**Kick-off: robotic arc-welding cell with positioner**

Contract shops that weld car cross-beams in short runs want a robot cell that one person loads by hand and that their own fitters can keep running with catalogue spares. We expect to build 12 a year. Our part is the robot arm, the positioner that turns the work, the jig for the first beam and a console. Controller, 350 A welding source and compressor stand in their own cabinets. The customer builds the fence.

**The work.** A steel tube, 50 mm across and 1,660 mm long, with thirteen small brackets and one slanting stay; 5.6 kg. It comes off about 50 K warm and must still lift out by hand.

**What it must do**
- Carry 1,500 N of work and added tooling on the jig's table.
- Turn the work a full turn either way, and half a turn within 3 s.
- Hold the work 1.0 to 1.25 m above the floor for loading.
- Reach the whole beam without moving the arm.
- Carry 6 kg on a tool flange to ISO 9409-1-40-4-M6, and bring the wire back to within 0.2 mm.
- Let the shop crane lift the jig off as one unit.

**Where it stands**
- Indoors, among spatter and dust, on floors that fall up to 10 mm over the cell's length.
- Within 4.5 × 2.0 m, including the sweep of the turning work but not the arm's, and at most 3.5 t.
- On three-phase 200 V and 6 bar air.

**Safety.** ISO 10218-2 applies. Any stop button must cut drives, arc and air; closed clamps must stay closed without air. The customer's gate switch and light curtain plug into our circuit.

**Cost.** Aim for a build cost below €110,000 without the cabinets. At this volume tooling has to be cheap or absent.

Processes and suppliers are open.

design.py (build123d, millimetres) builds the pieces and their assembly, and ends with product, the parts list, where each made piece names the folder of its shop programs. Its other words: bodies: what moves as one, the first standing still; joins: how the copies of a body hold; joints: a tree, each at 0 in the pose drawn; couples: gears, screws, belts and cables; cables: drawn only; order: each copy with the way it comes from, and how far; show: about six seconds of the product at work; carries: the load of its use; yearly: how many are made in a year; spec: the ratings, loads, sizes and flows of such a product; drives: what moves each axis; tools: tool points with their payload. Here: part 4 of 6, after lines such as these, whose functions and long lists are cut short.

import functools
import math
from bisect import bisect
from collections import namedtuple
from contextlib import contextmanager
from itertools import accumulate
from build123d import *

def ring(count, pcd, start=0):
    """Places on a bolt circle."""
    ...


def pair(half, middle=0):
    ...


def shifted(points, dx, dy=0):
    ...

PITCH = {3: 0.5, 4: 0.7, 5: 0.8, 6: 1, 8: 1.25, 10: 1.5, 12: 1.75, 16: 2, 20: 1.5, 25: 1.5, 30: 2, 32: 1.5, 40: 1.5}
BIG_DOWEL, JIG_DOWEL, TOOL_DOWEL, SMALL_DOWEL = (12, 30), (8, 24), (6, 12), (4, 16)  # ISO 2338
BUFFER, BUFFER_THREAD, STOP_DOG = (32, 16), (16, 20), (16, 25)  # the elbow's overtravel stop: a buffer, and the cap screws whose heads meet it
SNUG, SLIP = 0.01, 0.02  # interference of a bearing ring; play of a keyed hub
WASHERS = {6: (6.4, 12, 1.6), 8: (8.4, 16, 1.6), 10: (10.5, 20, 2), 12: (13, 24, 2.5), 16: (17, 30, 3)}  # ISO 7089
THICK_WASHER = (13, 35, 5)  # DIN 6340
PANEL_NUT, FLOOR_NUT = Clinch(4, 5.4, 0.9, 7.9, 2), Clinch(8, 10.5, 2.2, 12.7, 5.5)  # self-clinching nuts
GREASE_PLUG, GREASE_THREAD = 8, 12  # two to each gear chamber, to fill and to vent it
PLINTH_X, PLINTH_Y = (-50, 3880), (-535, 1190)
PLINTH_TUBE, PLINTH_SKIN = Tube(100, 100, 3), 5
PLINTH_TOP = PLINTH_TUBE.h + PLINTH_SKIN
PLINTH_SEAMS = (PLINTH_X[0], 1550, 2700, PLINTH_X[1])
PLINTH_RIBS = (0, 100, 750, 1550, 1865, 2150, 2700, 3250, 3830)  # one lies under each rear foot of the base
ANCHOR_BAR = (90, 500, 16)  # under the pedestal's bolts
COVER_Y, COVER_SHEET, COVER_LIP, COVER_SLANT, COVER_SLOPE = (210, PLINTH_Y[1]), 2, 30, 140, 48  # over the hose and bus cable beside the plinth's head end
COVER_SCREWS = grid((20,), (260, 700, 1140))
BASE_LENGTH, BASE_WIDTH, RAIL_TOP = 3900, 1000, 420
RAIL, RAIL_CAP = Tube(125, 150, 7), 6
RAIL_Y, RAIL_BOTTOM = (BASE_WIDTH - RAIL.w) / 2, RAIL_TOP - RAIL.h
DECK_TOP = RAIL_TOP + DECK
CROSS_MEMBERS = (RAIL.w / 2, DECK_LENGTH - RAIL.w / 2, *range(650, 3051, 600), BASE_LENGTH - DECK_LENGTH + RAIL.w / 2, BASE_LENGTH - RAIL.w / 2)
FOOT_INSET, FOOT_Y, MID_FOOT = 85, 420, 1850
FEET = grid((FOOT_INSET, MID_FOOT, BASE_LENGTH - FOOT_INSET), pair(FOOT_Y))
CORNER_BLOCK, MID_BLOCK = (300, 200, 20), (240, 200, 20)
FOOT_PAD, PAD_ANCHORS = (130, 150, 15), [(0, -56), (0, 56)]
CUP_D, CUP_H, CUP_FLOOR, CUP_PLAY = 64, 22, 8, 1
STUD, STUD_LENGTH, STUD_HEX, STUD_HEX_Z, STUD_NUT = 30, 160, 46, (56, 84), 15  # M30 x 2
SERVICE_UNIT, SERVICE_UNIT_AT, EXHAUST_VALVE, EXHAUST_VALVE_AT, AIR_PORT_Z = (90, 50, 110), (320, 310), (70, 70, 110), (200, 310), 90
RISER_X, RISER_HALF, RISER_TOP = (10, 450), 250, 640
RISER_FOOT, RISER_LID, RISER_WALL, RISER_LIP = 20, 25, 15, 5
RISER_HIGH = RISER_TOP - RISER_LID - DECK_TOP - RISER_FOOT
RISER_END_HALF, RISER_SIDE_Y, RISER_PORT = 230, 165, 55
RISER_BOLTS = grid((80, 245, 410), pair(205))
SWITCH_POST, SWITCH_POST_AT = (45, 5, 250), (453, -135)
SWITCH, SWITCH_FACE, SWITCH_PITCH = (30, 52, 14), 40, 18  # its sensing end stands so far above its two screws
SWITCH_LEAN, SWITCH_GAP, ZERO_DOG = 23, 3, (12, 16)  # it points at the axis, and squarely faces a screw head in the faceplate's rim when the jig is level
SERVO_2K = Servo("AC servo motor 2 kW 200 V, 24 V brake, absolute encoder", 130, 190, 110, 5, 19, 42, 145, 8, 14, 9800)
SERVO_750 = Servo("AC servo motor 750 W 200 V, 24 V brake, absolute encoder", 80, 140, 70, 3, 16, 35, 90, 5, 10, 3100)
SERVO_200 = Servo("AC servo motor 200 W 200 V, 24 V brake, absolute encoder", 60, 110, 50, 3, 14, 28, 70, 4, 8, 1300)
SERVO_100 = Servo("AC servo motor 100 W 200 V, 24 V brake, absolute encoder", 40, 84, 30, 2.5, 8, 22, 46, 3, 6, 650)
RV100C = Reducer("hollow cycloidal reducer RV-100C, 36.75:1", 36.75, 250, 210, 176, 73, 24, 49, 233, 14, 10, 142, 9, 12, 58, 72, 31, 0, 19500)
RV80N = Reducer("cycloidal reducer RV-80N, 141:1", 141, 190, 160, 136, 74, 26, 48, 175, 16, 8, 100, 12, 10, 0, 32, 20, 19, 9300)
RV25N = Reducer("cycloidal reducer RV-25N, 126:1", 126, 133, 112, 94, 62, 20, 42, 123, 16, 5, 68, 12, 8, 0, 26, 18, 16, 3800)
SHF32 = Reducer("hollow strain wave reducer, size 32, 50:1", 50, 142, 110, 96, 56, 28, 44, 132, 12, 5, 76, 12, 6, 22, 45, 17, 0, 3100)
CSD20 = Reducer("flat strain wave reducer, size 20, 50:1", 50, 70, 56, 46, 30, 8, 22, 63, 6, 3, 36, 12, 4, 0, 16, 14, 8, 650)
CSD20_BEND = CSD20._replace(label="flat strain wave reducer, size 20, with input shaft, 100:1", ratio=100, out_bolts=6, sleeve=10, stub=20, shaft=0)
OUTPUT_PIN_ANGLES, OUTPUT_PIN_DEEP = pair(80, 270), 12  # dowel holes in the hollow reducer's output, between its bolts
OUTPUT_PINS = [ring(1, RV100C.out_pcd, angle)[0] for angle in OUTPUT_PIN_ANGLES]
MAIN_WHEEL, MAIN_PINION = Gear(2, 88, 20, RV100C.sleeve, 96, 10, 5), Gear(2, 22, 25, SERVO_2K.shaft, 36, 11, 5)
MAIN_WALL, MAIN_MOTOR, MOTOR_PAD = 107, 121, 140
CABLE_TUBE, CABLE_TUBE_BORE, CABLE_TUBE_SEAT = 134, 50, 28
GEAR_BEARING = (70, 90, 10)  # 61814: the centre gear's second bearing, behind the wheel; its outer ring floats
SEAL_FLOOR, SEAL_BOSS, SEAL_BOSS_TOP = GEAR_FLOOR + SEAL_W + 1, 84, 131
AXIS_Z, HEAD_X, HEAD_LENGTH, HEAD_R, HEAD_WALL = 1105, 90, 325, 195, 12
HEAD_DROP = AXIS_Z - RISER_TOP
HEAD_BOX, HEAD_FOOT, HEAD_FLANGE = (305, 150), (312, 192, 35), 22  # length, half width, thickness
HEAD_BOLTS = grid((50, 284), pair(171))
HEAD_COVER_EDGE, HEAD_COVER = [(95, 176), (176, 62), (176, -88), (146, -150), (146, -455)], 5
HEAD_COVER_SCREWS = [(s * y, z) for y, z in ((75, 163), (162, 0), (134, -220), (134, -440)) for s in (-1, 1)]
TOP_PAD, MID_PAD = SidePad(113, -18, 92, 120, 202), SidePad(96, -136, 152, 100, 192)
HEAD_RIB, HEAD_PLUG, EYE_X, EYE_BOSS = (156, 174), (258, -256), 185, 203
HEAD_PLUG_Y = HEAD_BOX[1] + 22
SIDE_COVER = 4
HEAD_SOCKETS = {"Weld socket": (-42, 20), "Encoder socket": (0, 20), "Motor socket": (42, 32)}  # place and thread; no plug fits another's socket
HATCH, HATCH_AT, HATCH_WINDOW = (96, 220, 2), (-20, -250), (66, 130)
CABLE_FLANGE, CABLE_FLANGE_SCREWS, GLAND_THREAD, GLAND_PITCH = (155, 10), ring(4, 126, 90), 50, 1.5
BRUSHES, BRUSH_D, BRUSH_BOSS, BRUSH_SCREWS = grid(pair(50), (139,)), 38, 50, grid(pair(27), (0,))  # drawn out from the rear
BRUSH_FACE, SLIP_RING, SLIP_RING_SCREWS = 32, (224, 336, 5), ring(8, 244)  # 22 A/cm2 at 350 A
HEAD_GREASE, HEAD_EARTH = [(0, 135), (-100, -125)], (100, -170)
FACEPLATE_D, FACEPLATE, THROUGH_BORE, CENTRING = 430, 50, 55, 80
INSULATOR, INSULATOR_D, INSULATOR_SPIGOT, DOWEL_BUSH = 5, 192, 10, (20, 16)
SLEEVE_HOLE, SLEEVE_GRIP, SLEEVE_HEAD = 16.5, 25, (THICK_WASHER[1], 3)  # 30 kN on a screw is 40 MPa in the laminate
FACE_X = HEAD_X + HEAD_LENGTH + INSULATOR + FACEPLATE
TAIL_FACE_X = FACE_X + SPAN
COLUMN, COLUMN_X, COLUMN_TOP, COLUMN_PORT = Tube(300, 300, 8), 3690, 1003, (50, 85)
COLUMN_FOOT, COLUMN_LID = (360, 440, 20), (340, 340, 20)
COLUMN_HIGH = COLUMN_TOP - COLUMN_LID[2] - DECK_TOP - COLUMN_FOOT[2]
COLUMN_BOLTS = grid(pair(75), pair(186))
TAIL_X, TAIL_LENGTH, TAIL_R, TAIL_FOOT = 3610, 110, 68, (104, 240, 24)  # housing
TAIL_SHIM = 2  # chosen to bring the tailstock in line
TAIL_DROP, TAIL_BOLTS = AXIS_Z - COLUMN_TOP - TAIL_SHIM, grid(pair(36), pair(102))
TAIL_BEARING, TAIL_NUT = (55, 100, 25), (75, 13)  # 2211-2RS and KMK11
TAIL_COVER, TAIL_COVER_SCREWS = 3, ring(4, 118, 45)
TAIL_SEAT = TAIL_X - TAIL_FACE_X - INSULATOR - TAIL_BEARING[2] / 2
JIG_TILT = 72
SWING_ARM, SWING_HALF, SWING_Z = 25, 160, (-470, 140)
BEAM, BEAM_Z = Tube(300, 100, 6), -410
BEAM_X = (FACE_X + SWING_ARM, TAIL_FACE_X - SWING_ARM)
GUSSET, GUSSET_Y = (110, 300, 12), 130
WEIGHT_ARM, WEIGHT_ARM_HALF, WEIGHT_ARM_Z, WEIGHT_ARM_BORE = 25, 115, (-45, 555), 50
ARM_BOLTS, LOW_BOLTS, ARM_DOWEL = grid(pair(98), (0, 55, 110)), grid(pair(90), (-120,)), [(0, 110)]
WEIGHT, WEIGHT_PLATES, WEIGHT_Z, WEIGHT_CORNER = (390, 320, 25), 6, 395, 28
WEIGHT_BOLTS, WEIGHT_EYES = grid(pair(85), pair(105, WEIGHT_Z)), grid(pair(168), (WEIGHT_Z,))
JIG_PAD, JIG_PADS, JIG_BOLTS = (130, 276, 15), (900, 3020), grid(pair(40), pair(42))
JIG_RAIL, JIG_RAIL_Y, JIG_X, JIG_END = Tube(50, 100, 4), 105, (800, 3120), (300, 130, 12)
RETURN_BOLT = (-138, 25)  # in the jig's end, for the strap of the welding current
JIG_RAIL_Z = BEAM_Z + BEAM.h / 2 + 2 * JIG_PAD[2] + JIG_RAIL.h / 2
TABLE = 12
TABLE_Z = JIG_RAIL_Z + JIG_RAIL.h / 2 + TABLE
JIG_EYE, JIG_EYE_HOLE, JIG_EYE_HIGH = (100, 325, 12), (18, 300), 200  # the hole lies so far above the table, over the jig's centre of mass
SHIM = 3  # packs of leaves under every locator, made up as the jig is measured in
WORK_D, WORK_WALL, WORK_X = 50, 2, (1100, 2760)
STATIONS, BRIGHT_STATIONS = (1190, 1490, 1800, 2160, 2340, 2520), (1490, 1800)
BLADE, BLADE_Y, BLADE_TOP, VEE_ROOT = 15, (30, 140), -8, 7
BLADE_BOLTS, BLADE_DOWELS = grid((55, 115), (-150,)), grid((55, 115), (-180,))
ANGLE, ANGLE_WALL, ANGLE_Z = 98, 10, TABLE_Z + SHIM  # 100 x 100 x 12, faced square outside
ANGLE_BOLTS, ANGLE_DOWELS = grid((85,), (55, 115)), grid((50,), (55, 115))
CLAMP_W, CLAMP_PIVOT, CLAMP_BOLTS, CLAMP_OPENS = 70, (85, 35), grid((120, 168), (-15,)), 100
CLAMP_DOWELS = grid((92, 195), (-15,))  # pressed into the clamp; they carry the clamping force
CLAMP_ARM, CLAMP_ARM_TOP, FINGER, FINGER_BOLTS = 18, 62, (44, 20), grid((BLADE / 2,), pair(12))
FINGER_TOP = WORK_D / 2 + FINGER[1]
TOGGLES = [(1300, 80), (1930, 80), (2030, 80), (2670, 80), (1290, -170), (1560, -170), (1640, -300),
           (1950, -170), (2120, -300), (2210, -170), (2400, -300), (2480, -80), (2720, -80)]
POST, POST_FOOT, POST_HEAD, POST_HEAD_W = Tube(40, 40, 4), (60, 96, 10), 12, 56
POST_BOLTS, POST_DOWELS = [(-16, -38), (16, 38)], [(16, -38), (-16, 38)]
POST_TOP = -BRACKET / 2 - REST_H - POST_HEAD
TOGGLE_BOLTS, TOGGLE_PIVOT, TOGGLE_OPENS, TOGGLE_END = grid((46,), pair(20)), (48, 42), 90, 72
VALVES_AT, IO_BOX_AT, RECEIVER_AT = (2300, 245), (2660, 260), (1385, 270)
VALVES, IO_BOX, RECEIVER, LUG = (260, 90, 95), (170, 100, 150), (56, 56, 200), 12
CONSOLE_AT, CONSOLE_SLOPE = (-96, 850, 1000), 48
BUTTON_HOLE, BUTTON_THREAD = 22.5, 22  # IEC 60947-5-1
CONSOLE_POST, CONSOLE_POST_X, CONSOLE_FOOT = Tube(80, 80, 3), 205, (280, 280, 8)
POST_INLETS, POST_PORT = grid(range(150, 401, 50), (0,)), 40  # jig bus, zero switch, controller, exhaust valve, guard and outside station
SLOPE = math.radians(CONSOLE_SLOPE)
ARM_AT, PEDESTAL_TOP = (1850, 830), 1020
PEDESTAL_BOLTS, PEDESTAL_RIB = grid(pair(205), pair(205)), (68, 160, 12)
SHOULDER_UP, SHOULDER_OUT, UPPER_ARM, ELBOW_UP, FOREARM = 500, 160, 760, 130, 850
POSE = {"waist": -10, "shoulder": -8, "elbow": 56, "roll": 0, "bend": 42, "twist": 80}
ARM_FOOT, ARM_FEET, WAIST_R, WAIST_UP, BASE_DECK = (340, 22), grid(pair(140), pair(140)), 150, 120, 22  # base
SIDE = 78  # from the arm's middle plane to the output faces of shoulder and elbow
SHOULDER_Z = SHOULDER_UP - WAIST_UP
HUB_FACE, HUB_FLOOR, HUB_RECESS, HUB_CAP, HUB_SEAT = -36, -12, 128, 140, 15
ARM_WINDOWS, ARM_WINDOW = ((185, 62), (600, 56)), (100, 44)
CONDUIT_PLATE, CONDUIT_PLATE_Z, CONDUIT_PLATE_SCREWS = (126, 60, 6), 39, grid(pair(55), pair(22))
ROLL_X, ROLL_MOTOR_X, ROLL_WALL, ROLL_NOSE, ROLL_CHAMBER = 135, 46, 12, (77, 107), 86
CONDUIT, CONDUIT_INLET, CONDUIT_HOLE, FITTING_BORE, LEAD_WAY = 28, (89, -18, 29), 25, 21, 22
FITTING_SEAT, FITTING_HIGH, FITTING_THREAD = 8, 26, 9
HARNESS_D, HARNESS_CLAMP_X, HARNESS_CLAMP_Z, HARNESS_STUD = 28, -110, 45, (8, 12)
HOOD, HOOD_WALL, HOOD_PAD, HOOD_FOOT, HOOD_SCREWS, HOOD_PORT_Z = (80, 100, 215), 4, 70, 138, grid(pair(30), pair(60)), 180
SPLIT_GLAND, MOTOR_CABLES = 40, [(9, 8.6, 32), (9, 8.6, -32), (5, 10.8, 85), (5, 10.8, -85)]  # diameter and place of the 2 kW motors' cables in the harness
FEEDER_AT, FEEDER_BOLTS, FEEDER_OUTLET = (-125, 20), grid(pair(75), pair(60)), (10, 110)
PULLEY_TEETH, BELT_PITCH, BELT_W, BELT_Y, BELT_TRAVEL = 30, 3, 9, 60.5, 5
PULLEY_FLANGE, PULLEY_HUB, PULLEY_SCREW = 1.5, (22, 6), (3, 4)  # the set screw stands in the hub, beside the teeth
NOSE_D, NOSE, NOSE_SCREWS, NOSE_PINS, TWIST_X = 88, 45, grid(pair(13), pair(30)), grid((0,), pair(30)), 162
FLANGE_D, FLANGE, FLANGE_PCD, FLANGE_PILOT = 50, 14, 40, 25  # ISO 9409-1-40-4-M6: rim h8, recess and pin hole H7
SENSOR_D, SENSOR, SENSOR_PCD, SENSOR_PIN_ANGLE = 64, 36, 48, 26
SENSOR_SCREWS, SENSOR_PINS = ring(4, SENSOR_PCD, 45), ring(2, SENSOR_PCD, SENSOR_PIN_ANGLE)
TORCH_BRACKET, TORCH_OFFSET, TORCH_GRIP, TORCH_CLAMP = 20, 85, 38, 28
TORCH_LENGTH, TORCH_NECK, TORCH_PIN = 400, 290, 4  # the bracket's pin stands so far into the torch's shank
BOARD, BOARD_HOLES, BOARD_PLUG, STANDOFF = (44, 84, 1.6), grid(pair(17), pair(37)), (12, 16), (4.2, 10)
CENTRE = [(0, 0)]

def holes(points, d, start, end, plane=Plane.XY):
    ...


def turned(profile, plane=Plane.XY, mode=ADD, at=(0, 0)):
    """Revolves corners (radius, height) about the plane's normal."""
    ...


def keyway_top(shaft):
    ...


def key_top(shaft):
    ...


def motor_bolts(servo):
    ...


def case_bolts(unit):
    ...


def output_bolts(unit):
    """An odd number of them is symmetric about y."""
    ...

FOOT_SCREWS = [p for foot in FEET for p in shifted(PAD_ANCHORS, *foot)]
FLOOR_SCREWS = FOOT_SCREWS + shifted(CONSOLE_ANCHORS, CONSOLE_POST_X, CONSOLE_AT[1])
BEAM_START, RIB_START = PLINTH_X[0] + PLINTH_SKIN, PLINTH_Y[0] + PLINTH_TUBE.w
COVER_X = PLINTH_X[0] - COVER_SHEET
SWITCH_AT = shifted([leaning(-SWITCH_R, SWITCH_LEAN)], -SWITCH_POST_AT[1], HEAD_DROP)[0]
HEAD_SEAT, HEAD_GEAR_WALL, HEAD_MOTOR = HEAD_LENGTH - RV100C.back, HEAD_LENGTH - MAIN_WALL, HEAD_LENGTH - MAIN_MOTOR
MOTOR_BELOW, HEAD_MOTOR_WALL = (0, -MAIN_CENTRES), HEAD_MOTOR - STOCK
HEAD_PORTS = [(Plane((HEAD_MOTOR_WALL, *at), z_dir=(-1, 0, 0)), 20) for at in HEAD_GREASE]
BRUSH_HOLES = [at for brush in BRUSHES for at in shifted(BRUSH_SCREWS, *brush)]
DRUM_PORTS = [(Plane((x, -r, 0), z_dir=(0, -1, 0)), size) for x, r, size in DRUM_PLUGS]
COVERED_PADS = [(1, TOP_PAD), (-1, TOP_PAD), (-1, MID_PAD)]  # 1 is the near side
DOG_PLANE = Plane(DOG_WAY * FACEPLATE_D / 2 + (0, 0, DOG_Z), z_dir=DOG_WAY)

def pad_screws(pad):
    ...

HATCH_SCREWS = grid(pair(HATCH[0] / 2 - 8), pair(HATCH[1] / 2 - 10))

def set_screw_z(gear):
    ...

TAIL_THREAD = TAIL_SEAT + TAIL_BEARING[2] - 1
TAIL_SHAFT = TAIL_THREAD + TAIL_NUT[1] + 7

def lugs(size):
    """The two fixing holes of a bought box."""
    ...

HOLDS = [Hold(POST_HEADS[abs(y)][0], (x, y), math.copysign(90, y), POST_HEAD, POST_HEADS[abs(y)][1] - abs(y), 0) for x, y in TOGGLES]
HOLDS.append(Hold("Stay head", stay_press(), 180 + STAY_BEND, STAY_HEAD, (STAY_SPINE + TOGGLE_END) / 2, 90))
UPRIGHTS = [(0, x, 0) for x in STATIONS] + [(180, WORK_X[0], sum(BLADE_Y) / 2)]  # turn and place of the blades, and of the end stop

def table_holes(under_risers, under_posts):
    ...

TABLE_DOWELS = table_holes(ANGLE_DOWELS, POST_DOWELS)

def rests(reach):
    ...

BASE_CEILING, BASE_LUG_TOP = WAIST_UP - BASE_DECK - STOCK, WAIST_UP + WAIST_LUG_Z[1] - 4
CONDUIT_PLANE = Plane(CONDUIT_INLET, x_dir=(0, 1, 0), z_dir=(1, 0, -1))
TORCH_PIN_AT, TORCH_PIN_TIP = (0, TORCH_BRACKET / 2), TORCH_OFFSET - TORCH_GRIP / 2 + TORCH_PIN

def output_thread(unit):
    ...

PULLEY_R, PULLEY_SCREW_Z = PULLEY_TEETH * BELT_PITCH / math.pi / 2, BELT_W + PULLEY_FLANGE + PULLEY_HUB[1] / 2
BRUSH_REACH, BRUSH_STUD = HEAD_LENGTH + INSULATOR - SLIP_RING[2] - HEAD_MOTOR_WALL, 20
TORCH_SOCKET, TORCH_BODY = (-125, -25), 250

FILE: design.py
def make_torch_body():
    """Its shoulder lies on the bracket, whose pin sets the neck's direction."""
    r = TORCH_GRIP / 2
    with BuildPart() as part:
        turned([(0, TORCH_SOCKET[1]), (r, TORCH_SOCKET[1]), (r, TORCH_BRACKET), (r + 7, TORCH_BRACKET, 2), (r + 7, 130, 10), (r + 1, 150, 10), (r - 1, TORCH_BODY, 4),
                (0, TORCH_BODY)], at=(0, TORCH_OFFSET))
        holes([TORCH_PIN_AT], TOOL_DOWEL[0] + SLIP, r - TORCH_OFFSET + 1, -TORCH_PIN_TIP - 1, Plane.XZ)
    return part.part


TORCH_TIP = TORCH_LENGTH - SENSOR


def make_torch_neck():
    """Swan neck and gas nozzle, which bring the wire back to the twist axis."""
    knee, tip = Vector(0, TORCH_OFFSET, TORCH_NECK - 15), Vector(0, 0, TORCH_TIP)
    way = (tip - knee).normalized()
    with BuildPart() as part:
        with BuildLine() as path:
            FilletPolyline((0, TORCH_OFFSET, TORCH_BODY), knee, tip - way * 70, radius=45)
        with BuildSketch(Plane.XY.offset(TORCH_BODY)):
            with Locations((0, TORCH_OFFSET)):
                Circle(9)
        sweep(path=path.line)
        turned([(0, -76), (12, -76), (12, -34), (9.5, -12), (7.5, -12), (7.5, -30), (3, -30), (3, -14), (0.6, -14), (0.6, 0), (0, 0)], Plane(tip, z_dir=way))
    return part.part


# ======================================================================== what each piece is
PIECES, PLACES, BODIES, JOINS, STEPS = {}, {}, {"frame": []}, [], [[]]
YELLOW, GREY, WHITE, BLUE = "#f2b705 paint", "#c4c4be paint", "#e6e5df paint", "#1f4c9e paint"
BLACK, DARK, RED, STEEL_GREY = "#1c1b1c paint", "#4c4a50 paint", "#d8202e plastic", "#99968f paint"


def made(material, finish, *names, **more):
    for name in names:
        PIECES[name] = {"folder": name.lower().replace(" ", "_"), "material": material, "finish": finish, **more}


def bought(name, what, finish, grams, material="steel", **more):
    PIECES[name] = {"bought": what, "finish": finish, "material": material, "grams": grams, **more}


def threads(places, size, start, end, male=False, pitch=None, plane=Plane.XY):
    ends = lambda x, y: [[round(v, 3) for v in plane.from_local_coords((x, y, z))] for z in (start, end)]
    return [{"male": male, "d": size, "pitch": pitch or PITCH[size], "from": ends(*p)[0], "to": ends(*p)[1]} for p in places]


S235 = "mild steel S235"
made(S235, BLACK, "Plinth beam", "Plinth rib", "Plinth cap", "Anchor bar", "Head floor plate", "Middle floor plate", "Tail floor plate")
made(S235, YELLOW, "Foot pad", "Foot cup", "Rail", "Cross member", "Rail cap", "Head deck", "Tail deck", "Riser foot", "Riser top", "Riser end", "Riser side",
     "Switch post", "Column", "Column foot", "Column top", "Weight arm", "Weight plate", "Lifting eye")
made(S235, YELLOW, "Corner block", "Middle block", threads=threads(CENTRE, STUD, 0, CORNER_BLOCK[2]))
made("steel C45", YELLOW, "Levelling stud", threads=threads(CENTRE, STUD, STUD_HEX_Z[1] + 6, STUD_LENGTH, True))
made(S235, BLUE, "Pedestal tube", "Pedestal foot", "Pedestal top", "Pedestal rib", "Jig end")
made(S235, STEEL_GREY, "Head swing arm", "Tail swing arm", "Cradle beam", "Cradle gusset", "Cradle pad")
made(S235, BLACK, "Jig foot", "Slotted jig foot", "Jig rail", "Jig table", "Blade riser", "Clamp post", "Post foot", "Short head", "Middle head", "Long head", "Stay head")
made("steel C45", "blackened steel", "Blade", "End stop", "Clamp finger", "Centring ring", "Tail shaft", "Cable tube", "Trunnion", "Tool flange")
made("steel C45", "#6b5a2e zinc steel", "Faceplate")
made("case-hardening steel 16MnCr5", "steel", "Main wheel", "Main pinion", "Roll wheel", "Roll pinion", "Rest pin")
made("cast iron", GREY, "Headstock housing", "Tail housing")
made("ductile iron", DARK, "Arm base", "Turret")
made(S235, DARK, "Headstock cover", "Base plate", "Connector plate")
made(S235, GREY, "Inspection cover", "Socket plate", "Tail cover", "Console post", "Console head", "Console foot", "Console rib")
made(S235, STEEL_GREY, "Battery hatch")
made(S235, "zinc steel", "Motor plate", "Tail shim", "Riser shim", "Post shim", "Finger shim")
made("steel DC01", "#b4b5ae paint", "Console body", "Console side", "Console panel")
made("steel DC01", "#6b6c6e paint", "Cable cover")
made("acrylic", "#ead23c plastic", "Legend strip", "Stop legend")
made("PA6", "black plastic", "Tube bush")
made("phenolic laminate", "#8a5a2b plastic", "Insulating disc", "Bolt sleeve", "Dowel bush")
made("copper", "copper", "Slip ring")
made("aluminium A356", WHITE, "Upper arm", "Elbow housing")
made("aluminium 6061-T6", WHITE, "Forearm adapter", "Forearm", "Wrist fork", "Wrist housing", "Wrist nose")
made("aluminium 6061-T6", "#e0702a paint", "Cable flange")
made("aluminium 6061-T6", BLACK, "Feeder plate", "Conduit plate", "Torch bracket", "Torch cap")
made("PA12", WHITE, "Hub cap", "Elbow motor cover", "Elbow rear cover", "Fork cover")
made("PA12", DARK, "Harness hood")
made("FR4", "green", "Battery board")

SERVOS = {"Main": SERVO_2K, "Elbow": SERVO_750, "Roll": SERVO_200, "Wrist": SERVO_100}
REDUCERS = {"Hollow": RV100C, "Shoulder": RV80N, "Elbow": RV25N, "Roll": SHF32, "Bend": CSD20_BEND, "Twist": CSD20}
for size, unit in SERVOS.items():
    for part, finish, share in (("brake", BLACK, 0.27), ("stator", BLACK, 0.46), ("encoder", "black plastic", 0.05), ("rotor", "steel", 0.22)):
        bought(f"{size} {part}", unit.label, finish, round(unit.grams * share))
for size, unit in REDUCERS.items():
    what = f"{unit.label}; case {unit.bolts} x M{unit.screw} on {unit.pcd}, output {unit.out_bolts} x M{unit.out_screw} on {unit.out_pcd}"
    bought(f"{size} reducer case", what, "blackened steel", round(unit.grams * 0.4))
    bought(f"{size} reducer output", what, "steel", round(unit.grams * 0.57), threads=threads(output_bolts(unit), unit.out_screw, 0, -output_thread(unit)))
    bought(f"{size} reducer input", what, "steel", round(unit.grams * 0.03))
for size in ("Main", "Elbow", "Roll"):  # motors and reducers that close a gear chamber come with an O-ring
    bought(f"{size} motor O-ring", SERVOS[size].label, "black rubber", 1, "rubber NBR")
for size in ("Hollow", "Shoulder", "Elbow", "Roll"):
    bought(f"{size} reducer O-ring", PIECES[f"{size} reducer case"]["bought"], "black rubber", 2, "rubber NBR")
bought("Roll seal", "radial shaft seal 26 x 35 x 5", "black rubber", 4, "rubber NBR")
bought("Conduit fitting", "conduit fitting M25 x 1.5 for 28 conduit, with strain relief", "black plastic", 25, "PA6", threads=threads(CENTRE, CONDUIT_HOLE, 0, -FITTING_THREAD, True))
bought("Split gland", "split cable gland M40 x 1.5 for four cables", "black plastic", 45, "PA6", threads=threads(CENTRE, SPLIT_GLAND, 0, -FITTING_THREAD, True))
for name, size in (("Fitting nut", CONDUIT_HOLE), ("Gland nut", SPLIT_GLAND)):
    bought(name, f"gland locknut M{size} x 1.5", "black plastic", 5, "PA6", threads=threads(CENTRE, size, 0, FITTING_THREAD - HOOD_WALL))
bought("Harness clamp", "rubber-lined pipe clamp 28 on an M8 stud", "zinc steel", 90,
       threads=threads(CENTRE, HARNESS_STUD[0], BASE_CEILING - HARNESS_CLAMP_Z, BASE_CEILING - HARNESS_CLAMP_Z + HARNESS_STUD[1], True))
bought("Floor nut", "self-clinching nut M8", "zinc steel", 4, threads=threads(CENTRE, FLOOR_NUT.thread, -FLOOR_NUT.shank, FLOOR_NUT.high))
bought("Earth lug", "earth ring lug M6 with toothed lock washer", "tin", 3, "copper")
bought("Shaft seal", "radial shaft seal 58 x 72 x 8", "black rubber", 18, "rubber NBR")
bought("Brush holder", "sprung current collector 200 A with copper-graphite brush 32 mm", "#8a5a2b plastic", 170, "phenolic laminate")
bought("Brush", "sprung current collector 200 A with copper-graphite brush 32 mm", "copper", 170, "copper")
bought("Eye bolt", "lifting eye bolt DIN 580 M16", "zinc steel", 280, threads=threads(CENTRE, 16, 0, -27, True))
bought("Cable gland", "cable gland M50 x 1.5", "black plastic", 70, "PA6", threads=threads(CENTRE, GLAND_THREAD, 0, -9, True, GLAND_PITCH))
bought("Socket", "keyed M23 panel socket 24 V 8 A, 19 contacts, M20 x 1.5", "nickel", 60, "brass", threads=threads(CENTRE, 20, 0, -9, True))
bought("Guard socket", "keyed M12 panel socket 24 V 2 A, 8 contacts, M20 x 1.5", "nickel", 30, "brass", threads=threads(CENTRE, 20, 0, -9, True))
bought("Station socket", "keyed M17 panel socket 24 V 3 A, 17 contacts, M20 x 1.5", "nickel", 40, "brass", threads=threads(CENTRE, 20, 0, -9, True))
bought("Encoder socket", "keyed M17 panel socket 5 V, 9 contacts, M20 x 1.5", "nickel", 40, "brass", threads=threads(CENTRE, 20, 0, -9, True))
bought("Motor socket", "keyed M40 panel socket 630 V 70 A, three phases, earth and brake, M32 x 1.5", "nickel", 190, "brass", threads=threads(CENTRE, 32, 0, -9, True))
bought("Power connector", "modular rectangular socket 16 B, 400 V, with nine 40 A and 24 10 A contacts and earth", "#8d9094 paint", 380, "aluminium")
bought("Signal connector", "rectangular socket 6 B, 5 V, with 24 contacts", "#8d9094 paint", 200, "aluminium")
bought("Motor plug", "keyed in-line plug pair 250 V 20 A, three phases, earth and brake", "black plastic", 9, "PA6")
bought("Encoder plug", "keyed in-line plug pair 5 V, 6 contacts", "grey plastic", 4, "PA6")
bought("Stop pad", "stop pad 50 x 22 x 12, polyurethane on a steel back", "black plastic", 35)
bought("Buffer", "stop bolt M16 with a polyurethane sleeve 32 x 16", "black plastic", 80, threads=threads(CENTRE, BUFFER_THREAD[0], 0, -BUFFER_THREAD[1], True))
bought("Thick washer", "thick washer DIN 6340 for M12", "blackened steel", 33)
bought("Weld socket", "insulated welding cable socket 400 A, M20 x 1.5", "black plastic", 60, "brass", threads=threads(CENTRE, 20, 0, -9, True))
bought("Zero switch", "inductive proximity switch 24 V, 8 mm range", "black plastic", 40, "PBT")
bought("Stud locknut", "thin nut DIN 439 M30 x 2", "zinc steel", 110, threads=threads(CENTRE, STUD, 0, STUD_NUT))
bought("Tail locknut", "self-locking bearing nut KMK11, M55 x 2", "steel", 160, threads=threads(CENTRE, TAIL_BEARING[0], 0, TAIL_NUT[1], pitch=2))
bought("Tail inner ring", "sealed self-aligning ball bearing 2211-2RS", "steel", 300)
bought("Tail outer ring", "sealed self-aligning ball bearing 2211-2RS", "steel", 490)
for name, what, grams in (("Gear", "ball bearing 61814, 70 x 90 x 10", 70), ("Bend", "sealed ball bearing 61809-2RS, 45 x 58 x 7", 20)):
    for part in ("inner", "outer"):
        bought(f"{name} {part} ring", what, "steel", grams)
for name, bore in (("Motor pulley", SERVO_100.shaft), ("Bend pulley", CSD20_BEND.sleeve)):
    bought(name, f"timing pulley {PULLEY_TEETH}-3M-09 with hub, keyed bore {bore}", "aluminium", 25, "aluminium",
           threads=threads([(0, PULLEY_SCREW_Z)], PULLEY_SCREW[0], PULLEY_HUB[0] / 2, keyway_top(bore), plane=Plane.YZ))
bought("Bend belt", "timing belt 390-3M-09", "black rubber", 10, "rubber")
POWER_CLAMP, TOGGLE = "pneumatic clamp cylinder with toggle lock, 50 bore, 160 N m at 5 bar, with 24 V sensor", "vertical toggle clamp, 2500 N"
bought("Power clamp", POWER_CLAMP, "#2a2829 paint", 2900, "aluminium", threads=threads(CLAMP_BOLTS, 8, 0, -16, plane=Plane.YZ))
bought("Bright power clamp", POWER_CLAMP, "aluminium", 2900, "aluminium", threads=threads(CLAMP_BOLTS, 8, 0, -16, plane=Plane.YZ))
bought("Clamp arm", POWER_CLAMP, "blackened steel", 700)
bought("Toggle base", TOGGLE, "zinc steel", 170)
bought("Toggle lever", TOGGLE, "zinc steel", 150)
bought("Toggle grip", TOGGLE, RED, 30, "PVC")
bought("Work", "cross-car beam, the work that is welded", "steel", 5600, prop=True)
bought("Valve bank", "bank of seven 5/3 solenoid valves, both ports exhausted at rest, 24 V 1 W", "#3a3a3c paint", 2200, "aluminium")
bought("Air service unit", "lockable air shut-off valve with filter-regulator and gauge, 10 bar", "#3a3a3c paint", 700, "aluminium")
bought("Exhaust valve", "two-channel monitored safe exhaust and soft-start valve, 24 V 2 x 1.5 W, with silencer", "#3a3a3c paint", 1200, "aluminium")
bought("Jig IO box", "fieldbus I/O box, 24 V, 16 in and 16 out", "black plastic", 1100, "PBT")
bought("Air receiver", "air receiver 0.4 l, 10 bar, with pressure switch", "aluminium", 600, "aluminium")
bought("PLC", "programmable controller 24 V 12 W, 48 in and 40 out", "dark grey plastic", 700, "PC-ABS")
bought("Safety relay", "configurable safety relay 24 V 5 W, 20 inputs and 4 safe outputs: stop buttons, guard, mode key, enabling switch and reset", "yellow plastic", 350, "PA6")
bought("Terminal strip", "terminal strip, 36 ways, with 24 V 4 A fuse", "grey plastic", 350, "PA6")
for name, what, finish in (("Green button", "green lit push button", "#128a55 plastic"), ("Red button", "red lit push button", "#b0182c plastic"),
                           ("Selector", "two-channel key switch for automatic or set-up,", "black plastic"), ("Stop button", "two-channel emergency stop button", RED)):
    bought(name, f"{what} 22 mm, 24 V", finish, 30, "PC", threads=threads(CENTRE, BUTTON_THREAD, 0, -16, True, 1))
bought("Blanking plug", "blanking plug 22 mm", "#c9cac4 plastic", 6, "PA6", threads=threads(CENTRE, BUTTON_THREAD, 0, -12, True, 1))
bought("Button nut", "lock ring M22 x 1", "black plastic", 2, "PA6", threads=threads(CENTRE, BUTTON_THREAD, 0, 7, pitch=1))
TORCH = "air-cooled robot MIG torch 350 A"
bought("Wire feeder", "four-roll wire feeder 24 V 90 W", "#262224 paint", 4300, "aluminium", threads=threads([FEEDER_OUTLET], 20, 70, 50, plane=Plane.YZ))
bought("Feeder socket", "Euro torch connector 400 A", RED, 300, "PA6", threads=threads([FEEDER_OUTLET], 20, 70, 55, True, plane=Plane.YZ))
bought("Shock sensor", "breakaway torch mount with 24 V switch", "aluminium", 520, "aluminium", threads=threads(SENSOR_SCREWS, 5, SENSOR, SENSOR - 13))
bought("Torch socket", TORCH, RED, 300, "PA6")
bought("Torch body", TORCH, "black plastic", 800, "PA6")
bought("Torch neck", TORCH, "copper", 360, "copper")
for name, what in (("Nut M16", "ISO7040 M16"), ("Dowel", "ISO2338 16x50"), ("Clinch nut", "CLINCH M4"), ("Standoff", "STANDOFF M3x10")):
    PIECES[name] = {"bought": what}
for name, (d, length) in (("Big dowel", BIG_DOWEL), ("Clamp dowel", JIG_DOWEL), ("Tool dowel", TOOL_DOWEL), ("Small dowel", SMALL_DOWEL)):
    PIECES[name] = {"bought": f"ISO2338 {d}x{length}"}
PIECES["Console post"]["threads"] = threads(POST_INLETS, 20, CONSOLE_POST.h / 2, CONSOLE_POST.h / 2 - CONSOLE_POST.wall)
PIECES["Socket plate"]["threads"] = [one for x, size in HEAD_SOCKETS.values() for one in threads([(x, 0)], size, 0, SIDE_COVER)]
PIECES["Cable flange"]["threads"] = threads(CENTRE, GLAND_THREAD, 0, CABLE_FLANGE[1], pitch=GLAND_PITCH)
PIECES["Tail shaft"]["threads"] = threads(CENTRE, TAIL_BEARING[0], TAIL_THREAD + 1, TAIL_SHAFT, True, 2)


# ======================================================================== where each copy goes, in the order of assembly
def on(origin, x=(1, 0, 0), z=(0, 0, 1)):
    return Location(Plane(origin, x_dir=x, z_dir=z))


def across(x, y=0, z=0):
    """A frame that looks along +x."""
    return on((x, y, z), (0, 1, 0), (1, 0, 0))


def sideways(x, y, z):
    """A frame that looks along -y."""
    return on((x, y, z), (1, 0, 0), (0, -1, 0))


def spot(frame, *point):
    return [round(v, 3) for v in (frame * Pos(*point)).position]


def along(frame, *way):
    return [round(v, 6) for v in (frame * Pos(*way)).position - frame.position]


def over(frame, places, z=0):
    return [frame * Pos(x, y, z) for x, y in places]


X, Y, Z = (1, 0, 0), (0, 1, 0), (0, 0, 1)
OVER = Rot(0, 180, 0)  # turns over what is symmetric about y
FLIP, WORLD, UP, DOWN, AHEAD, BACK = Rot(180, 0, 0), Location(), [0, 0, 1], [0, 0, -1], [1, 0, 0], [-1, 0, 0]


def place(name, body, *places):
    known = PLACES.setdefault(name, [])
    copies = [f"{name}-{len(known) + k + 1}" for k in range(len(places))]
    known += places
    BODIES.setdefault(body, []).extend(copies)
    return copies


def put(copies, way, travel, **more):
    STEPS[-1].append({"put": list(copies), "from": way, "travel": travel, **more})


def join(kind, copies, others):
    JOINS.extend([a, b, kind] for a in copies for b in others)


def fit(name, body, places, way=None, travel=60, **joins):
    """Copies that go in together, along their own z unless a way is given; weld=[...] and the like name what holds them."""
    places = places if isinstance(places, list) else [places]
    copies = place(name, body, *places)
    put(copies, way or along(places[0], 0, 0, 1), travel)
    for kind, others in joins.items():
        join(kind, copies, others)
    return copies


@contextmanager
def aside(name, way, travel):
    """What is built on the bench, and then put on as one."""
    STEPS.append([])
    yield
    steps = STEPS.pop()
    STEPS[-1].append({"group": name, "steps": steps})
    put([f"@{name}"], way, travel)


# Screws in what turns or swings are set with thread locker, and those that enter a gear chamber with sealant.
SCREW_KINDS = {"Set screw": "ISO4026", "Screw": "ISO4762", "Button screw": "ISO7380", "Flat screw": "ISO10642", "Bolt": "ISO4017"}


def washers(size, body, frame, places, z):
    """Gives the height of their upper faces."""
    PIECES[f"Washer M{size}"] = {"bought": f"ISO7089 M{size}"}
    fit(f"Washer M{size}", body, over(frame, places, z), travel=10)
    return z + WASHERS[size][2]


def screws(size, length, body, frame, places, z, head=1, kind="Screw"):
    """Screws whose heads bear at z, on the frame's upper side (head = 1) or its lower."""
    name = f"{kind} M{size}x{length}"
    PIECES[name] = {"bought": f"{SCREW_KINDS[kind]} M{size}x{length}"}
    return fit(name, body, [at if head > 0 else at * FLIP for at in over(frame, places, z)], travel=length + 2)


def from_side(way):
    """What was put last comes in sideways, and then along its axis."""
    step = STEPS[-1][-1]
    along_axis, travel = step.pop("from"), step.pop("travel")
    step["path"] = [[round(v * travel, 3) for v in along_axis], way]


def set_screw(size, length, body, hub, z, shaft):
    """Through a hub, onto the shaft's key."""
    screws(size, length, body, hub * across(0), [(0, z)], key_top(shaft) + length, kind="Set screw")


def grease_plugs(body, frame, ports):
    for plane, _ in ports:
        screws(GREASE_PLUG, 6, body, frame * Location(plane), CENTRE, -1, kind="Set screw")


def earth_point(frame):
    """The paint is masked under it."""
    fit("Earth lug", "frame", frame, travel=15)
    screws(6, 10, "frame", frame, CENTRE, WASHERS[6][2])


def bearing(name, at, way, travel, shaft_body, shaft, housing_body):
    """Its inner ring is pressed on the shaft; its outer ring slides in its bore."""
    inner = place(f"{name} inner ring", shaft_body, at)
    put(inner + place(f"{name} outer ring", housing_body, at), way, travel)
    join("press", inner, shaft)


def sleeved_screws(frame, z):
    """Through the insulator, with sleeves whose heads lie at z."""
    bolts, washer = output_bolts(RV100C), z + SLEEVE_HEAD[1]
    fit("Bolt sleeve", "jig", over(frame, bolts, z))
    fit("Thick washer", "jig", over(frame, bolts, washer), travel=30)
    screws(12, 60, "jig", frame, bolts, washer + THICK_WASHER[2])


def lead_plugs(body, frames, way, travel):
    for name, at in zip(("Motor plug", "Encoder plug"), frames):
        fit(name, body, at, way, travel)


def o_ring_of(name, body, frame):
    return place(f"{name} O-ring", body, frame) if f"{name} O-ring" in PIECES else []


def servo(size, axis, body, frame, turn=0):
    rotor = place(f"{size} rotor", f"{axis} rotor", frame * Rot(0, 0, turn))
    fixed = [place(f"{size} {part}", body, frame)[0] for part in ("stator", "brake", "encoder")]
    UNITS[axis] = {"motor": [fixed[0], rotor[0]], "rotor at": frame, **UNITS.get(axis, {})}
    return fixed + rotor + o_ring_of(f"{size} motor", body, frame)


def reducer(size, axis, case_body, case_at, output_body, output_at, input_body):
    parts = [place(f"{size} reducer {part}", body, at)[0] for part, body, at in
             (("case", case_body, case_at), ("output", output_body, output_at), ("input", input_body, case_at))]
    UNITS[axis] = {"reducer": parts, "input at": case_at, "on": case_body, "unit": REDUCERS[size], **UNITS.get(axis, {})}
    return parts + o_ring_of(f"{size} reducer", case_body, case_at)


def keyed_gear(name, gear, body, at):
    """Slid on hub first, and locked."""
    copy = fit(name, body, at, along(at, 0, 0, -1), 45)[0]
    set_screw(gear.screw, gear.screw + 1, body, at, set_screw_z(gear), gear.bore)
    return copy


def geared_motor(size, axis, body, frame, pinion, turn, case_turn=0):
    """A motor with its pinion, built aside and screwed on from behind."""
    unit, behind = SERVOS[size], along(frame, 0, 0, -1)
    with aside(f"{axis} motor", behind, 260):
        put(servo(size, axis, body, frame * Rot(0, 0, case_turn), turn - case_turn), behind, 60)
        seat_at = frame * Pos(0, 0, unit.reach) * Rot(0, 0, turn) * FLIP
        UNITS[axis]["pinion"] = keyed_gear(f"{size} pinion", pinion, f"{axis} rotor", seat_at)
    screws(unit.screw, {8: 25, 4: 16}[unit.screw], body, frame, motor_bolts(unit), -unit.flange, -1)


def hollow_drive(axis, housing, case_body, frame, output_body, output_at, dowels):
    """Seal, reducer, wheel, bearing, cable tube with its bush, motor and pinion of the waist or the positioner."""
    front = along(frame, 0, 0, 1)
    fit("Shaft seal", case_body, frame * Pos(0, 0, -SEAL_FLOOR), travel=140, press=housing)
    with aside(f"{axis} gearing", front, 140):
        parts = reducer("Hollow", axis, case_body, frame, output_body, output_at, f"{axis} input")
        put(parts, front, 60)
        UNITS[axis]["wheel"] = keyed_gear("Main wheel", MAIN_WHEEL, f"{axis} input", frame * Pos(0, 0, -RV100C.length - RV100C.stub))
        bearing("Gear", frame * Pos(0, 0, -MAIN_WALL - GEAR_BEARING[2]), along(frame, 0, 0, -1), 20, f"{axis} input", parts[2:3], case_body)
        tube = fit("Cable tube", output_body, frame, travel=140, press=parts[1:2])
        fit("Big dowel", output_body, over(output_at, dowels, -OUTPUT_PIN_DEEP), travel=20, press=parts[1:2])
    screws(RV100C.screw, 40, case_body, frame, case_bolts(RV100C), -RV100C.front)
    fit("Tube bush", output_body, frame * Pos(0, 0, -CABLE_TUBE) * FLIP, travel=30, press=tube)
    geared_motor("Main", axis, case_body, frame * Pos(*MOTOR_BELOW, -MAIN_MOTOR), MAIN_PINION, 0, 90)


def battery_board(carrier, frame):
    """Under a plate whose outer face is the frame's z = 0."""
    fit("Standoff", "frame", [at * FLIP for at in over(frame, BOARD_HOLES)], along(frame, 0, 0, 1), 15, press=carrier)
    fit("Battery board", "frame", frame * Pos(0, 0, -STANDOFF[1]) * FLIP, travel=20)
    screws(3, 6, "frame", frame, BOARD_HOLES, -STANDOFF[1] - BOARD[2], -1)


UNITS = {}
JIG = Pos(0, 0, AXIS_Z) * Rot(JIG_TILT, 0, 0)
JIG_UP = along(JIG, 0, 0, 1)
HEAD = Pos(HEAD_X, 0, AXIS_Z)
CONSOLE = on(CONSOLE_AT, (0, -1, 0), (-math.sin(SLOPE), 0, math.cos(SLOPE)))
BASE = Pos(*ARM_AT, PEDESTAL_TOP) * Rot(0, 0, -90)
WAIST = BASE * Pos(0, 0, WAIST_UP) * Rot(0, 0, POSE["waist"])
SHOULDER = WAIST * Pos(SHOULDER_OUT, 0, SHOULDER_Z) * Rot(0, POSE["shoulder"], 0)
UPPER = SHOULDER * on((0, -SIDE + HUB_FACE, 0), (0, 0, 1), (0, -1, 0))
ELBOW = SHOULDER * Pos(0, 0, UPPER_ARM) * Rot(0, POSE["elbow"], 0)
ROLL = ELBOW * Pos(ROLL_X, 0, ELBOW_UP) * Rot(POSE["roll"], 0, 0)
FORK = ROLL * Pos(FOREARM - ROLL_X, 0, 0)
BEND = FORK * Rot(0, POSE["bend"], 0)
TWIST = BEND * across(TWIST_X) * Rot(0, 0, POSE["twist"])
TORCH_AT = TWIST * Pos(0, 0, FLANGE + SENSOR)
HOOD_PORTS = [WAIST * on((0, side * HOOD[1] / 2, HOOD_PORT_Z), (0, 0, -1), (0, side, 0)) for side in (-1, 1)]

WINDOW_FITTINGS = over(UPPER, ARM_WINDOWS, CONDUIT_PLATE_Z + CONDUIT_PLATE[2])
ELBOW_FITTING = ELBOW * Location(CONDUIT_PLANE) * Pos(0, 0, 0.7)
# Motor plug and encoder plug of each small motor; the harness enters at z = 0
PLUGS = {"elbow": [ELBOW * on((x, 70, z), X, Y) for x, z in ((8, 50), (-14, 50))],
         "roll": [ELBOW * on((-8, 13, z), Y, (-1, 0, 0)) for z in (110, 150)],
         "bend": [FORK * across(-130, -60, z) for z in (-22, 22)],
         "twist": [FORK * across(-130, -60, z) for z in (-7, 7)]}


def plan_plinth():
    z, near, far = PLINTH_TUBE.h / 2, PLINTH_Y[0] + PLINTH_TUBE.w / 2, PLINTH_Y[1] - PLINTH_TUBE.w / 2
    beams = fit("Plinth beam", "frame", [Pos(BEAM_START, near, z) * FLIP], UP)
    ribs = [fit("Plinth rib", "frame", on((x, RIB_START, z), (0, 1, 0)) * FLIP, UP, 120, weld=beams)[0] for x in PLINTH_RIBS]
    beams += fit("Plinth beam", "frame", [Pos(BEAM_START, far, z) * FLIP], [0, 1, 0], weld=ribs)
    for tube, y in zip(beams, (near, far)):
        fit("Plinth cap", "frame", across(PLINTH_X[0], y, z), BACK, weld=[tube])
        fit("Plinth cap", "frame", across(PLINTH_X[1] - PLINTH_SKIN, y, z), weld=[tube])
    for (x, _), carrier in zip(shifted(PEDESTAL_BOLTS[::2], *ARM_AT), (ribs[3], ribs[5])):
        fit("Anchor bar", "frame", Pos(x, ARM_AT[1], PLINTH_TUBE.h - ANCHOR_BAR[2]), weld=[carrier])
    for name, start, end in zip(("Head", "Middle", "Tail"), PLINTH_SEAMS, PLINTH_SEAMS[1:]):
        with aside(f"{name.lower()} floor", UP, 60):
            floor = fit(f"{name} floor plate", "frame", Pos(start, 0, PLINTH_TUBE.h), weld=beams)
            fit("Floor nut", "frame", [Pos(x, y, PLINTH_TUBE.h) * FLIP for x, y in FLOOR_SCREWS if start < x < end], press=floor)
    pads = fit("Foot pad", "frame", over(WORLD, FEET, PLINTH_TOP))
    screws(8, 30, "frame", WORLD, FOOT_SCREWS, PLINTH_TOP + FOOT_PAD[2], kind="Flat screw")
    cover = Pos(COVER_X, 0, PLINTH_TOP)
    fit("Cable cover", "frame", cover, travel=120)
    screws(5, 6, "frame", cover, COVER_SCREWS, COVER_SHEET, kind="Button screw")
    return pads


def plan_base(pads):
    """The cups come down on their studs onto the flat pads. They are welded only when the base is levelled, and the paint is then made good."""
    z, block = RAIL_TOP - RAIL.h / 2, CORNER_BLOCK[2]
    with aside("base", UP, 200):
        rails = fit("Rail", "frame", Pos(RAIL_CAP, -RAIL_Y, z))
        crosses = fit("Cross member", "frame", [on((x, RAIL.w / 2 - RAIL_Y, z), (0, 1, 0)) for x in CROSS_MEMBERS], travel=170, weld=rails)
        rails += fit("Rail", "frame", Pos(RAIL_CAP, RAIL_Y, z), [0, 1, 0], weld=crosses)
        for rail, y in zip(rails, pair(RAIL_Y)):
            fit("Rail cap", "frame", across(0, y, z), BACK, weld=[rail])
            fit("Rail cap", "frame", across(BASE_LENGTH - RAIL_CAP, y, z), weld=[rail])
        fit("Head deck", "frame", Pos(0, 0, RAIL_TOP), weld=rails)
        fit("Tail deck", "frame", Pos(BASE_LENGTH, 0, RAIL_TOP), weld=rails)
        for x, y in FEET:  # each block lies with its long sides toward the base's middle
            end, side = (-1 if x > MID_FOOT else 1), (1 if y < 0 else -1)
            at = on((x, y, RAIL_BOTTOM - block * (end == side)), (end, 0, 0), (0, 0, end * side))
            fit("Middle block" if x == MID_FOOT else "Corner block", "frame", at, DOWN, weld=[rails[y > 0]])
        for k, (foot, pad) in enumerate(zip(FEET, pads)):
            with aside(f"stud {k + 1}", DOWN, 60):
                stud = fit("Levelling stud", "frame", Pos(*foot, PLINTH_TOP + FOOT_PAD[2] + CUP_FLOOR))
                fit("Stud locknut", "frame", Pos(*foot, RAIL_BOTTOM - block - STUD_NUT))
            join("rests", stud, fit("Foot cup", "frame", Pos(*foot, PLINTH_TOP + FOOT_PAD[2]), DOWN, 20, weld=[pad]))


def plan_riser():
    z = DECK_TOP + RISER_FOOT
    with aside("riser", UP, 100):
        foot = fit("Riser foot", "frame", Pos(0, 0, DECK_TOP))
        walls = fit("Riser side", "frame", [sideways(0, y, z) for y in (RISER_WALL - RISER_SIDE_Y, RISER_SIDE_Y)], UP, weld=foot)
        walls += fit("Riser end", "frame", [across(x, 0, z) for x in (RISER_X[0], RISER_X[1] - RISER_WALL)], UP, 180, weld=foot + walls)
        top = fit("Riser top", "frame", Pos(0, 0, z + RISER_HIGH), weld=walls)
        post = Pos(*SWITCH_POST_AT, RISER_TOP) * Rot(0, 0, 90)
        fit("Switch post", "frame", post, weld=top)
    for k, y in enumerate(pair(150)):
        head = washers(16, "frame", WORLD, RISER_BOLTS[k::2], z)
        from_side([0, y, 0])
        screws(16, 40, "frame", WORLD, RISER_BOLTS[k::2], head, kind="Bolt")
        from_side([0, y, 0])
    switch = post * sideways(SWITCH_AT[0], SWITCH_POST[1] + SWITCH[2], SWITCH_AT[1]) * Rot(0, 0, -SWITCH_LEAN)
    fit("Zero switch", "frame", switch, BACK, 20)
    screws(4, 20, "frame", switch, ring(2, SWITCH_PITCH), 0, -1)


def plan_headstock():
    drive, table = HEAD * across(HEAD_LENGTH), JIG * across(HEAD_X + HEAD_LENGTH)
    rear = HEAD * across(-HEAD_COVER)
    with aside("headstock", UP, 400):
        housing = fit("Headstock housing", "frame", HEAD)
        hollow_drive("positioner", housing, "frame", drive, "jig", table, OUTPUT_PINS)
        wall = HEAD * across(HEAD_MOTOR_WALL)
        for (y, z), at in zip(BRUSHES, over(wall, BRUSHES)):
            way_out = [[-BRUSH_REACH - 3, 0, 0], [0, -y, -z / 2], [-HEAD_MOTOR, 0, 0]]
            STEPS[-1].append({"put": place("Brush holder", "frame", at) + place("Brush", "frame", at), "path": way_out})
        behind = wall * OVER
        head = washers(6, "frame", behind, BRUSH_HOLES, 6)
        from_side([-HEAD_MOTOR, 0, -60])
        screws(6, 16, "frame", behind, BRUSH_HOLES, head)
        earth_point(wall * Pos(*HEAD_EARTH) * FLIP)
        grease_plugs("frame", HEAD, HEAD_PORTS)
        fit("Insulating disc", "jig", table)
        back = table * Pos(0, 0, INSULATOR)
        with aside("faceplate", AHEAD, 60):
            faceplate = fit("Faceplate", "jig", back)
            fit("Dowel bush", "jig", over(back, OUTPUT_PINS), BACK, 20, press=faceplate)
            fit("Slip ring", "jig", back * FLIP)
            screws(5, 12, "jig", back * FLIP, SLIP_RING_SCREWS, SLIP_RING[2], kind="Flat screw")
            screws(*ZERO_DOG, "jig", back * Location(DOG_PLANE), CENTRE, 0)
        sleeved_screws(table, INSULATOR + SLEEVE_GRIP)
        (plug, small), (screw, large) = DRUM_PORTS
        screws(small, 10, "frame", HEAD * Location(plug), CENTRE, 0, kind="Set screw")
        screws(large, 12, "frame", HEAD * Location(screw), CENTRE, 0)
        fit("Headstock cover", "frame", rear, BACK)
        screws(5, 12, "frame", rear, HEAD_COVER_SCREWS, 0, -1, "Button screw")
        fit("Cable flange", "frame", rear * Pos(0, 0, -CABLE_FLANGE[1]), BACK)
        screws(5, 16, "frame", rear, CABLE_FLANGE_SCREWS, -CABLE_FLANGE[1], -1, "Button screw")
        fit("Cable gland", "frame", rear * Pos(0, 0, -CABLE_FLANGE[1]) * FLIP)
        hatch = rear * Pos(*HATCH_AT, -HATCH[2])
        with aside("battery hatch", BACK, 60):
            battery_board(fit("Battery hatch", "frame", hatch), hatch * FLIP)
        screws(5, 8, "frame", hatch, HATCH_SCREWS, 0, -1, "Button screw")
        for side, pad in COVERED_PADS:
            face = HEAD * on((pad.x, -side * pad.y, pad.z), (1, 0, 0), (0, -side, 0))
            fit("Inspection cover" if pad is TOP_PAD else "Socket plate", "frame", face)
            screws(5, 12, "frame", face, pad_screws(pad), SIDE_COVER, kind="Button screw")
        for side in (-1, 1):
            screws(12, 12, "frame", HEAD * on((HEAD_PLUG[0], side * HEAD_PLUG_Y, HEAD_PLUG[1]), (1, 0, 0), (0, side, 0)), CENTRE, 0, kind="Bolt")
        for name, (x, _) in HEAD_SOCKETS.items():
            fit(name, "frame", face * Pos(x, 0, SIDE_COVER))
        fit("Eye bolt", "frame", HEAD * Pos(EYE_X, 0, EYE_BOSS))
    for k, y in enumerate(pair(150)):
        screws(16, 55, "frame", HEAD, HEAD_BOLTS[k::2], HEAD_FOOT[2] - HEAD_DROP)
        from_side([0, y, 0])
    for name, size, at in (("Air service unit", SERVICE_UNIT, SERVICE_UNIT_AT), ("Exhaust valve", EXHAUST_VALVE, EXHAUST_VALVE_AT)):
        fit(name, "frame", Pos(*at, DECK_TOP), [0, 1, 0], 100)
        screws(6, 16, "frame", Pos(*at, DECK_TOP), lugs(size), 4)


def plan_cradle():
    """The cradle hangs in the crane's sling until the tailstock is bolted down."""
    head, tail, top = JIG * across(FACE_X), JIG * across(BEAM_X[1]), BEAM_Z + BEAM.h / 2
    hub = JIG * across(TAIL_FACE_X + INSULATOR)
    fit("Centring ring", "jig", head * Pos(0, 0, INSULATOR_SPIGOT - FACEPLATE))
    with aside("cradle", AHEAD, 60):
        girder = fit("Cradle beam", "jig", JIG * Pos(BEAM_X[0], 0, BEAM_Z))
        arms = fit("Head swing arm", "jig", head, BACK, weld=girder) + fit("Tail swing arm", "jig", tail, weld=girder)
        for arm, x, way in zip(arms, BEAM_X, (1, -1)):
            places = [JIG * on((x, y + way * GUSSET[2] / 2, top), (way, 0, 0), (0, -way, 0)) for y in pair(GUSSET_Y)]
            fit("Cradle gusset", "jig", places, [way, 0, 0], weld=girder + [arm])
        for x in JIG_PADS:
            pad = fit("Cradle pad", "jig", JIG * Pos(x, 0, top), weld=girder)
            fit("Big dowel", "jig", JIG * Pos(x, 0, top), travel=32, press=pad)
        fit("Insulating disc", "jig", hub * OVER, AHEAD)
        shaft = fit("Tail shaft", "jig", hub)
        sleeved_screws(hub, SLEEVE_GRIP)
    screws(16, 50, "jig", head, LOW_BOLTS, SWING_ARM)

    z = DECK_TOP + COLUMN_FOOT[2]
    with aside("column", AHEAD, 500):
        foot = fit("Column foot", "frame", Pos(COLUMN_X, 0, DECK_TOP))
        tube = fit("Column", "frame", on((COLUMN_X, 0, z), (0, 0, 1), (0, 1, 0)), UP, weld=foot)
        fit("Column top", "frame", Pos(COLUMN_X, 0, z + COLUMN_HIGH), weld=tube)
    screws(16, 40, "frame", Pos(COLUMN_X, 0, 0), COLUMN_BOLTS, washers(16, "frame", Pos(COLUMN_X, 0, 0), COLUMN_BOLTS, z), kind="Bolt")
    fit("Tail shim", "frame", Pos(TAIL_X, 0, COLUMN_TOP), AHEAD, 300)
    seated, end = hub * Pos(0, 0, TAIL_SEAT), across(TAIL_X + TAIL_LENGTH / 2, 0, AXIS_Z)
    fit("Tail housing", "frame", Pos(TAIL_X, 0, AXIS_Z), AHEAD, 200)
    bearing("Tail", seated, AHEAD, 80, "jig", shaft, "frame")
    fit("Tail locknut", "jig", seated * Pos(0, 0, TAIL_BEARING[2]))
    screws(12, 45, "frame", Pos(TAIL_X, 0, COLUMN_TOP), TAIL_BOLTS, TAIL_SHIM + TAIL_FOOT[2])
    fit("Tail cover", "frame", end)
    screws(5, 10, "frame", end, TAIL_COVER_SCREWS, TAIL_COVER, kind="Button screw")

    for arm, x, way, length in zip(arms, BEAM_X, (1, -1), (75, 45)):
        inward = JIG * on((x, 0, 0), (0, way, 0), (way, 0, 0))
        fit("Dowel", "jig", over(inward, ARM_DOWEL, -SWING_ARM), press=[arm])
        fit("Weight arm", "jig", inward)
        screws(16, length, "jig", inward, ARM_BOLTS, WEIGHT_ARM)
        for k in range(WEIGHT_PLATES):
            fit("Weight plate", "jig", inward * Pos(0, 0, WEIGHT_ARM + k * WEIGHT[2]))
        screws(16, 200, "jig", inward, WEIGHT_BOLTS, WEIGHT_ARM + WEIGHT_PLATES * WEIGHT[2], kind="Bolt")
        fit("Nut M16", "jig", [at * FLIP for at in over(inward, WEIGHT_BOLTS)], travel=30)


STATION_AT = [JIG * Pos(x, 0, 0) for x in STATIONS]
TOGGLE_AT = [JIG * Pos(*hold.at, POST_TOP + hold.thick) * Rot(0, 0, hold.turn) for hold in HOLDS]
RETURN_AT = JIG * across(JIG_X[0] - JIG_END[2], 0, JIG_RAIL_Z + 10) * Pos(*RETURN_BOLT) * FLIP


def plan_jig():
    foot_z = BEAM_Z + BEAM.h / 2 + JIG_PAD[2]
    with aside("jig", JIG_UP, 400):
        feet = fit("Jig foot", "jig", [JIG * Pos(JIG_PADS[0], 0, foot_z)])
        rails = fit("Jig rail", "jig", [JIG * Pos(JIG_X[0], y, JIG_RAIL_Z) for y in pair(JIG_RAIL_Y)], weld=feet)
        fit("Slotted jig foot", "jig", [JIG * Pos(JIG_PADS[1], 0, foot_z)], along(JIG, 0, 0, -1), weld=rails)
        for x, way in ((JIG_X[0] - JIG_END[2], BACK), (JIG_X[1], AHEAD)):
            fit("Jig end", "jig", JIG * across(x, 0, JIG_RAIL_Z + 10), way, weld=rails)
        for rail, side in zip(rails, (-1, 1)):
            beside, low = side * (JIG_RAIL_Y + JIG_RAIL.w / 2), TABLE_Z + JIG_EYE_HIGH - JIG_EYE_HOLE[1]
            fit("Lifting eye", "jig", [JIG * on((x, beside, low), (-side, 0, 0), (0, side, 0)) for x in JIG_PADS], weld=[rail])
        table = fit("Jig table", "jig", JIG * Pos(0, 0, TABLE_Z - TABLE), weld=rails)
        screws(10, 16, "jig", RETURN_AT, CENTRE, washers(10, "jig", RETURN_AT, CENTRE, 0), kind="Bolt")
        fit("Clamp dowel", "jig", over(JIG, TABLE_DOWELS, TABLE_Z - TABLE + 1), travel=26, press=table)
        for name, size, at in (("Valve bank", VALVES, VALVES_AT), ("Jig IO box", IO_BOX, IO_BOX_AT), ("Air receiver", RECEIVER, RECEIVER_AT)):
            fit(name, "jig", JIG * Pos(*at, TABLE_Z), travel=300)
            screws(6, 16, "jig", JIG * Pos(*at, TABLE_Z), lugs(size), 4)
        for k, (turn, x, y) in enumerate(UPRIGHTS):
            at = JIG * Pos(x, y, 0) * Rot(0, 0, turn)
            fit("Riser shim", "jig", at * Pos(0, 0, TABLE_Z))
            with aside(f"station {k + 1}", JIG_UP, 100):
                riser = fit("Blade riser", "jig", at * Pos(BLADE, 0, ANGLE_Z))
                fit("Clamp dowel", "jig", over(at * across(0), BLADE_DOWELS, 1), along(at, -1, 0, 0), 26, press=riser)
                fit("Blade" if x in STATIONS else "End stop", "jig", at * across(0), along(at, -1, 0, 0))
                screws(10, 25, "jig", at * across(0), BLADE_BOLTS, BLADE + ANGLE_WALL)
            screws(10, 25, "jig", at, ANGLE_BOLTS, washers(10, "jig", at, ANGLE_BOLTS, ANGLE_Z + ANGLE_WALL))
        for k, (hold, top) in enumerate(zip(HOLDS, TOGGLE_AT)):
            head = top * Pos(0, 0, -hold.thick)
            floor = head * Pos(hold.post, 0, TABLE_Z - POST_TOP) * Rot(0, 0, hold.post_turn)
            fit("Post shim", "jig", floor)
            with aside(f"post {k + 1}", JIG_UP, 300):
                foot = fit("Post foot", "jig", floor * Pos(0, 0, SHIM))
                post = fit("Clamp post", "jig", floor * on((0, 0, SHIM + POST_FOOT[2]), Z, Y), JIG_UP, weld=foot)
                carrier = fit(hold.head, "jig", head, weld=post)
                if hold.at in TOGGLES:
                    fit("Rest pin", "jig", over(top, rests(abs(hold.at[1]))), travel=30, press=carrier)
        screws(8, 25, "jig", JIG, table_holes([], POST_BOLTS), TABLE_Z + SHIM + POST_FOOT[2])
        fit("Work", "jig", JIG, travel=100)  # the clamps are set on it; opened, they let it lift straight out
        for k, (x, at) in enumerate(zip(STATIONS, STATION_AT)):
            with aside(f"power clamp {k + 1}", BACK, BLADE):  # it is lowered beside its blade, and pushed home on its dowels
                parts = place("Bright power clamp" if x in BRIGHT_STATIONS else "Power clamp", "jig", at) + place("Clamp arm", f"clamp {k + 1}", at)
                put(parts, JIG_UP, 60)
                UNITS[f"clamp {k + 1}"] = parts
                fit("Clamp dowel", "jig", over(at * across(0), CLAMP_DOWELS, BLADE - 1 - JIG_DOWEL[1]), travel=26, press=parts[:1])
                fit("Finger shim", f"clamp {k + 1}", at * Pos(0, 0, FINGER_TOP), along(at, 0, 0, -1), 30)
                fit("Clamp finger", f"clamp {k + 1}", at * Pos(0, 0, WORK_D / 2), along(at, 0, 0, -1), 30)
                screws(6, 25, f"clamp {k + 1}", at, FINGER_BOLTS, CLAMP_ARM_TOP)
            from_side(along(JIG, 0, 0, 150))
            screws(8, 25, "jig", at * across(0), CLAMP_BOLTS, BLADE)
        for k, at in enumerate(TOGGLE_AT):
            parts = place("Toggle base", "jig", at) + place("Toggle lever", f"toggle {k + 1}", at) + place("Toggle grip", f"toggle {k + 1}", at)
            put(parts, JIG_UP, 60)
            UNITS[f"toggle {k + 1}"] = parts
            screws(6, 12, "jig", at, TOGGLE_BOLTS, 4)
    bolts = [p for x in JIG_PADS for p in shifted(JIG_BOLTS, x)]
    screws(12, 30, "jig", JIG, bolts, washers(12, "jig", JIG, bolts, foot_z + JIG_PAD[2]))


def ribs_round(name, frame, half, thickness, holders):
    for k in range(4):
        at = frame * Rot(0, 0, 90 * k)
        fit(name, "frame", at * sideways(half, thickness / 2, 0), along(at, 1, 0, 0), weld=holders)
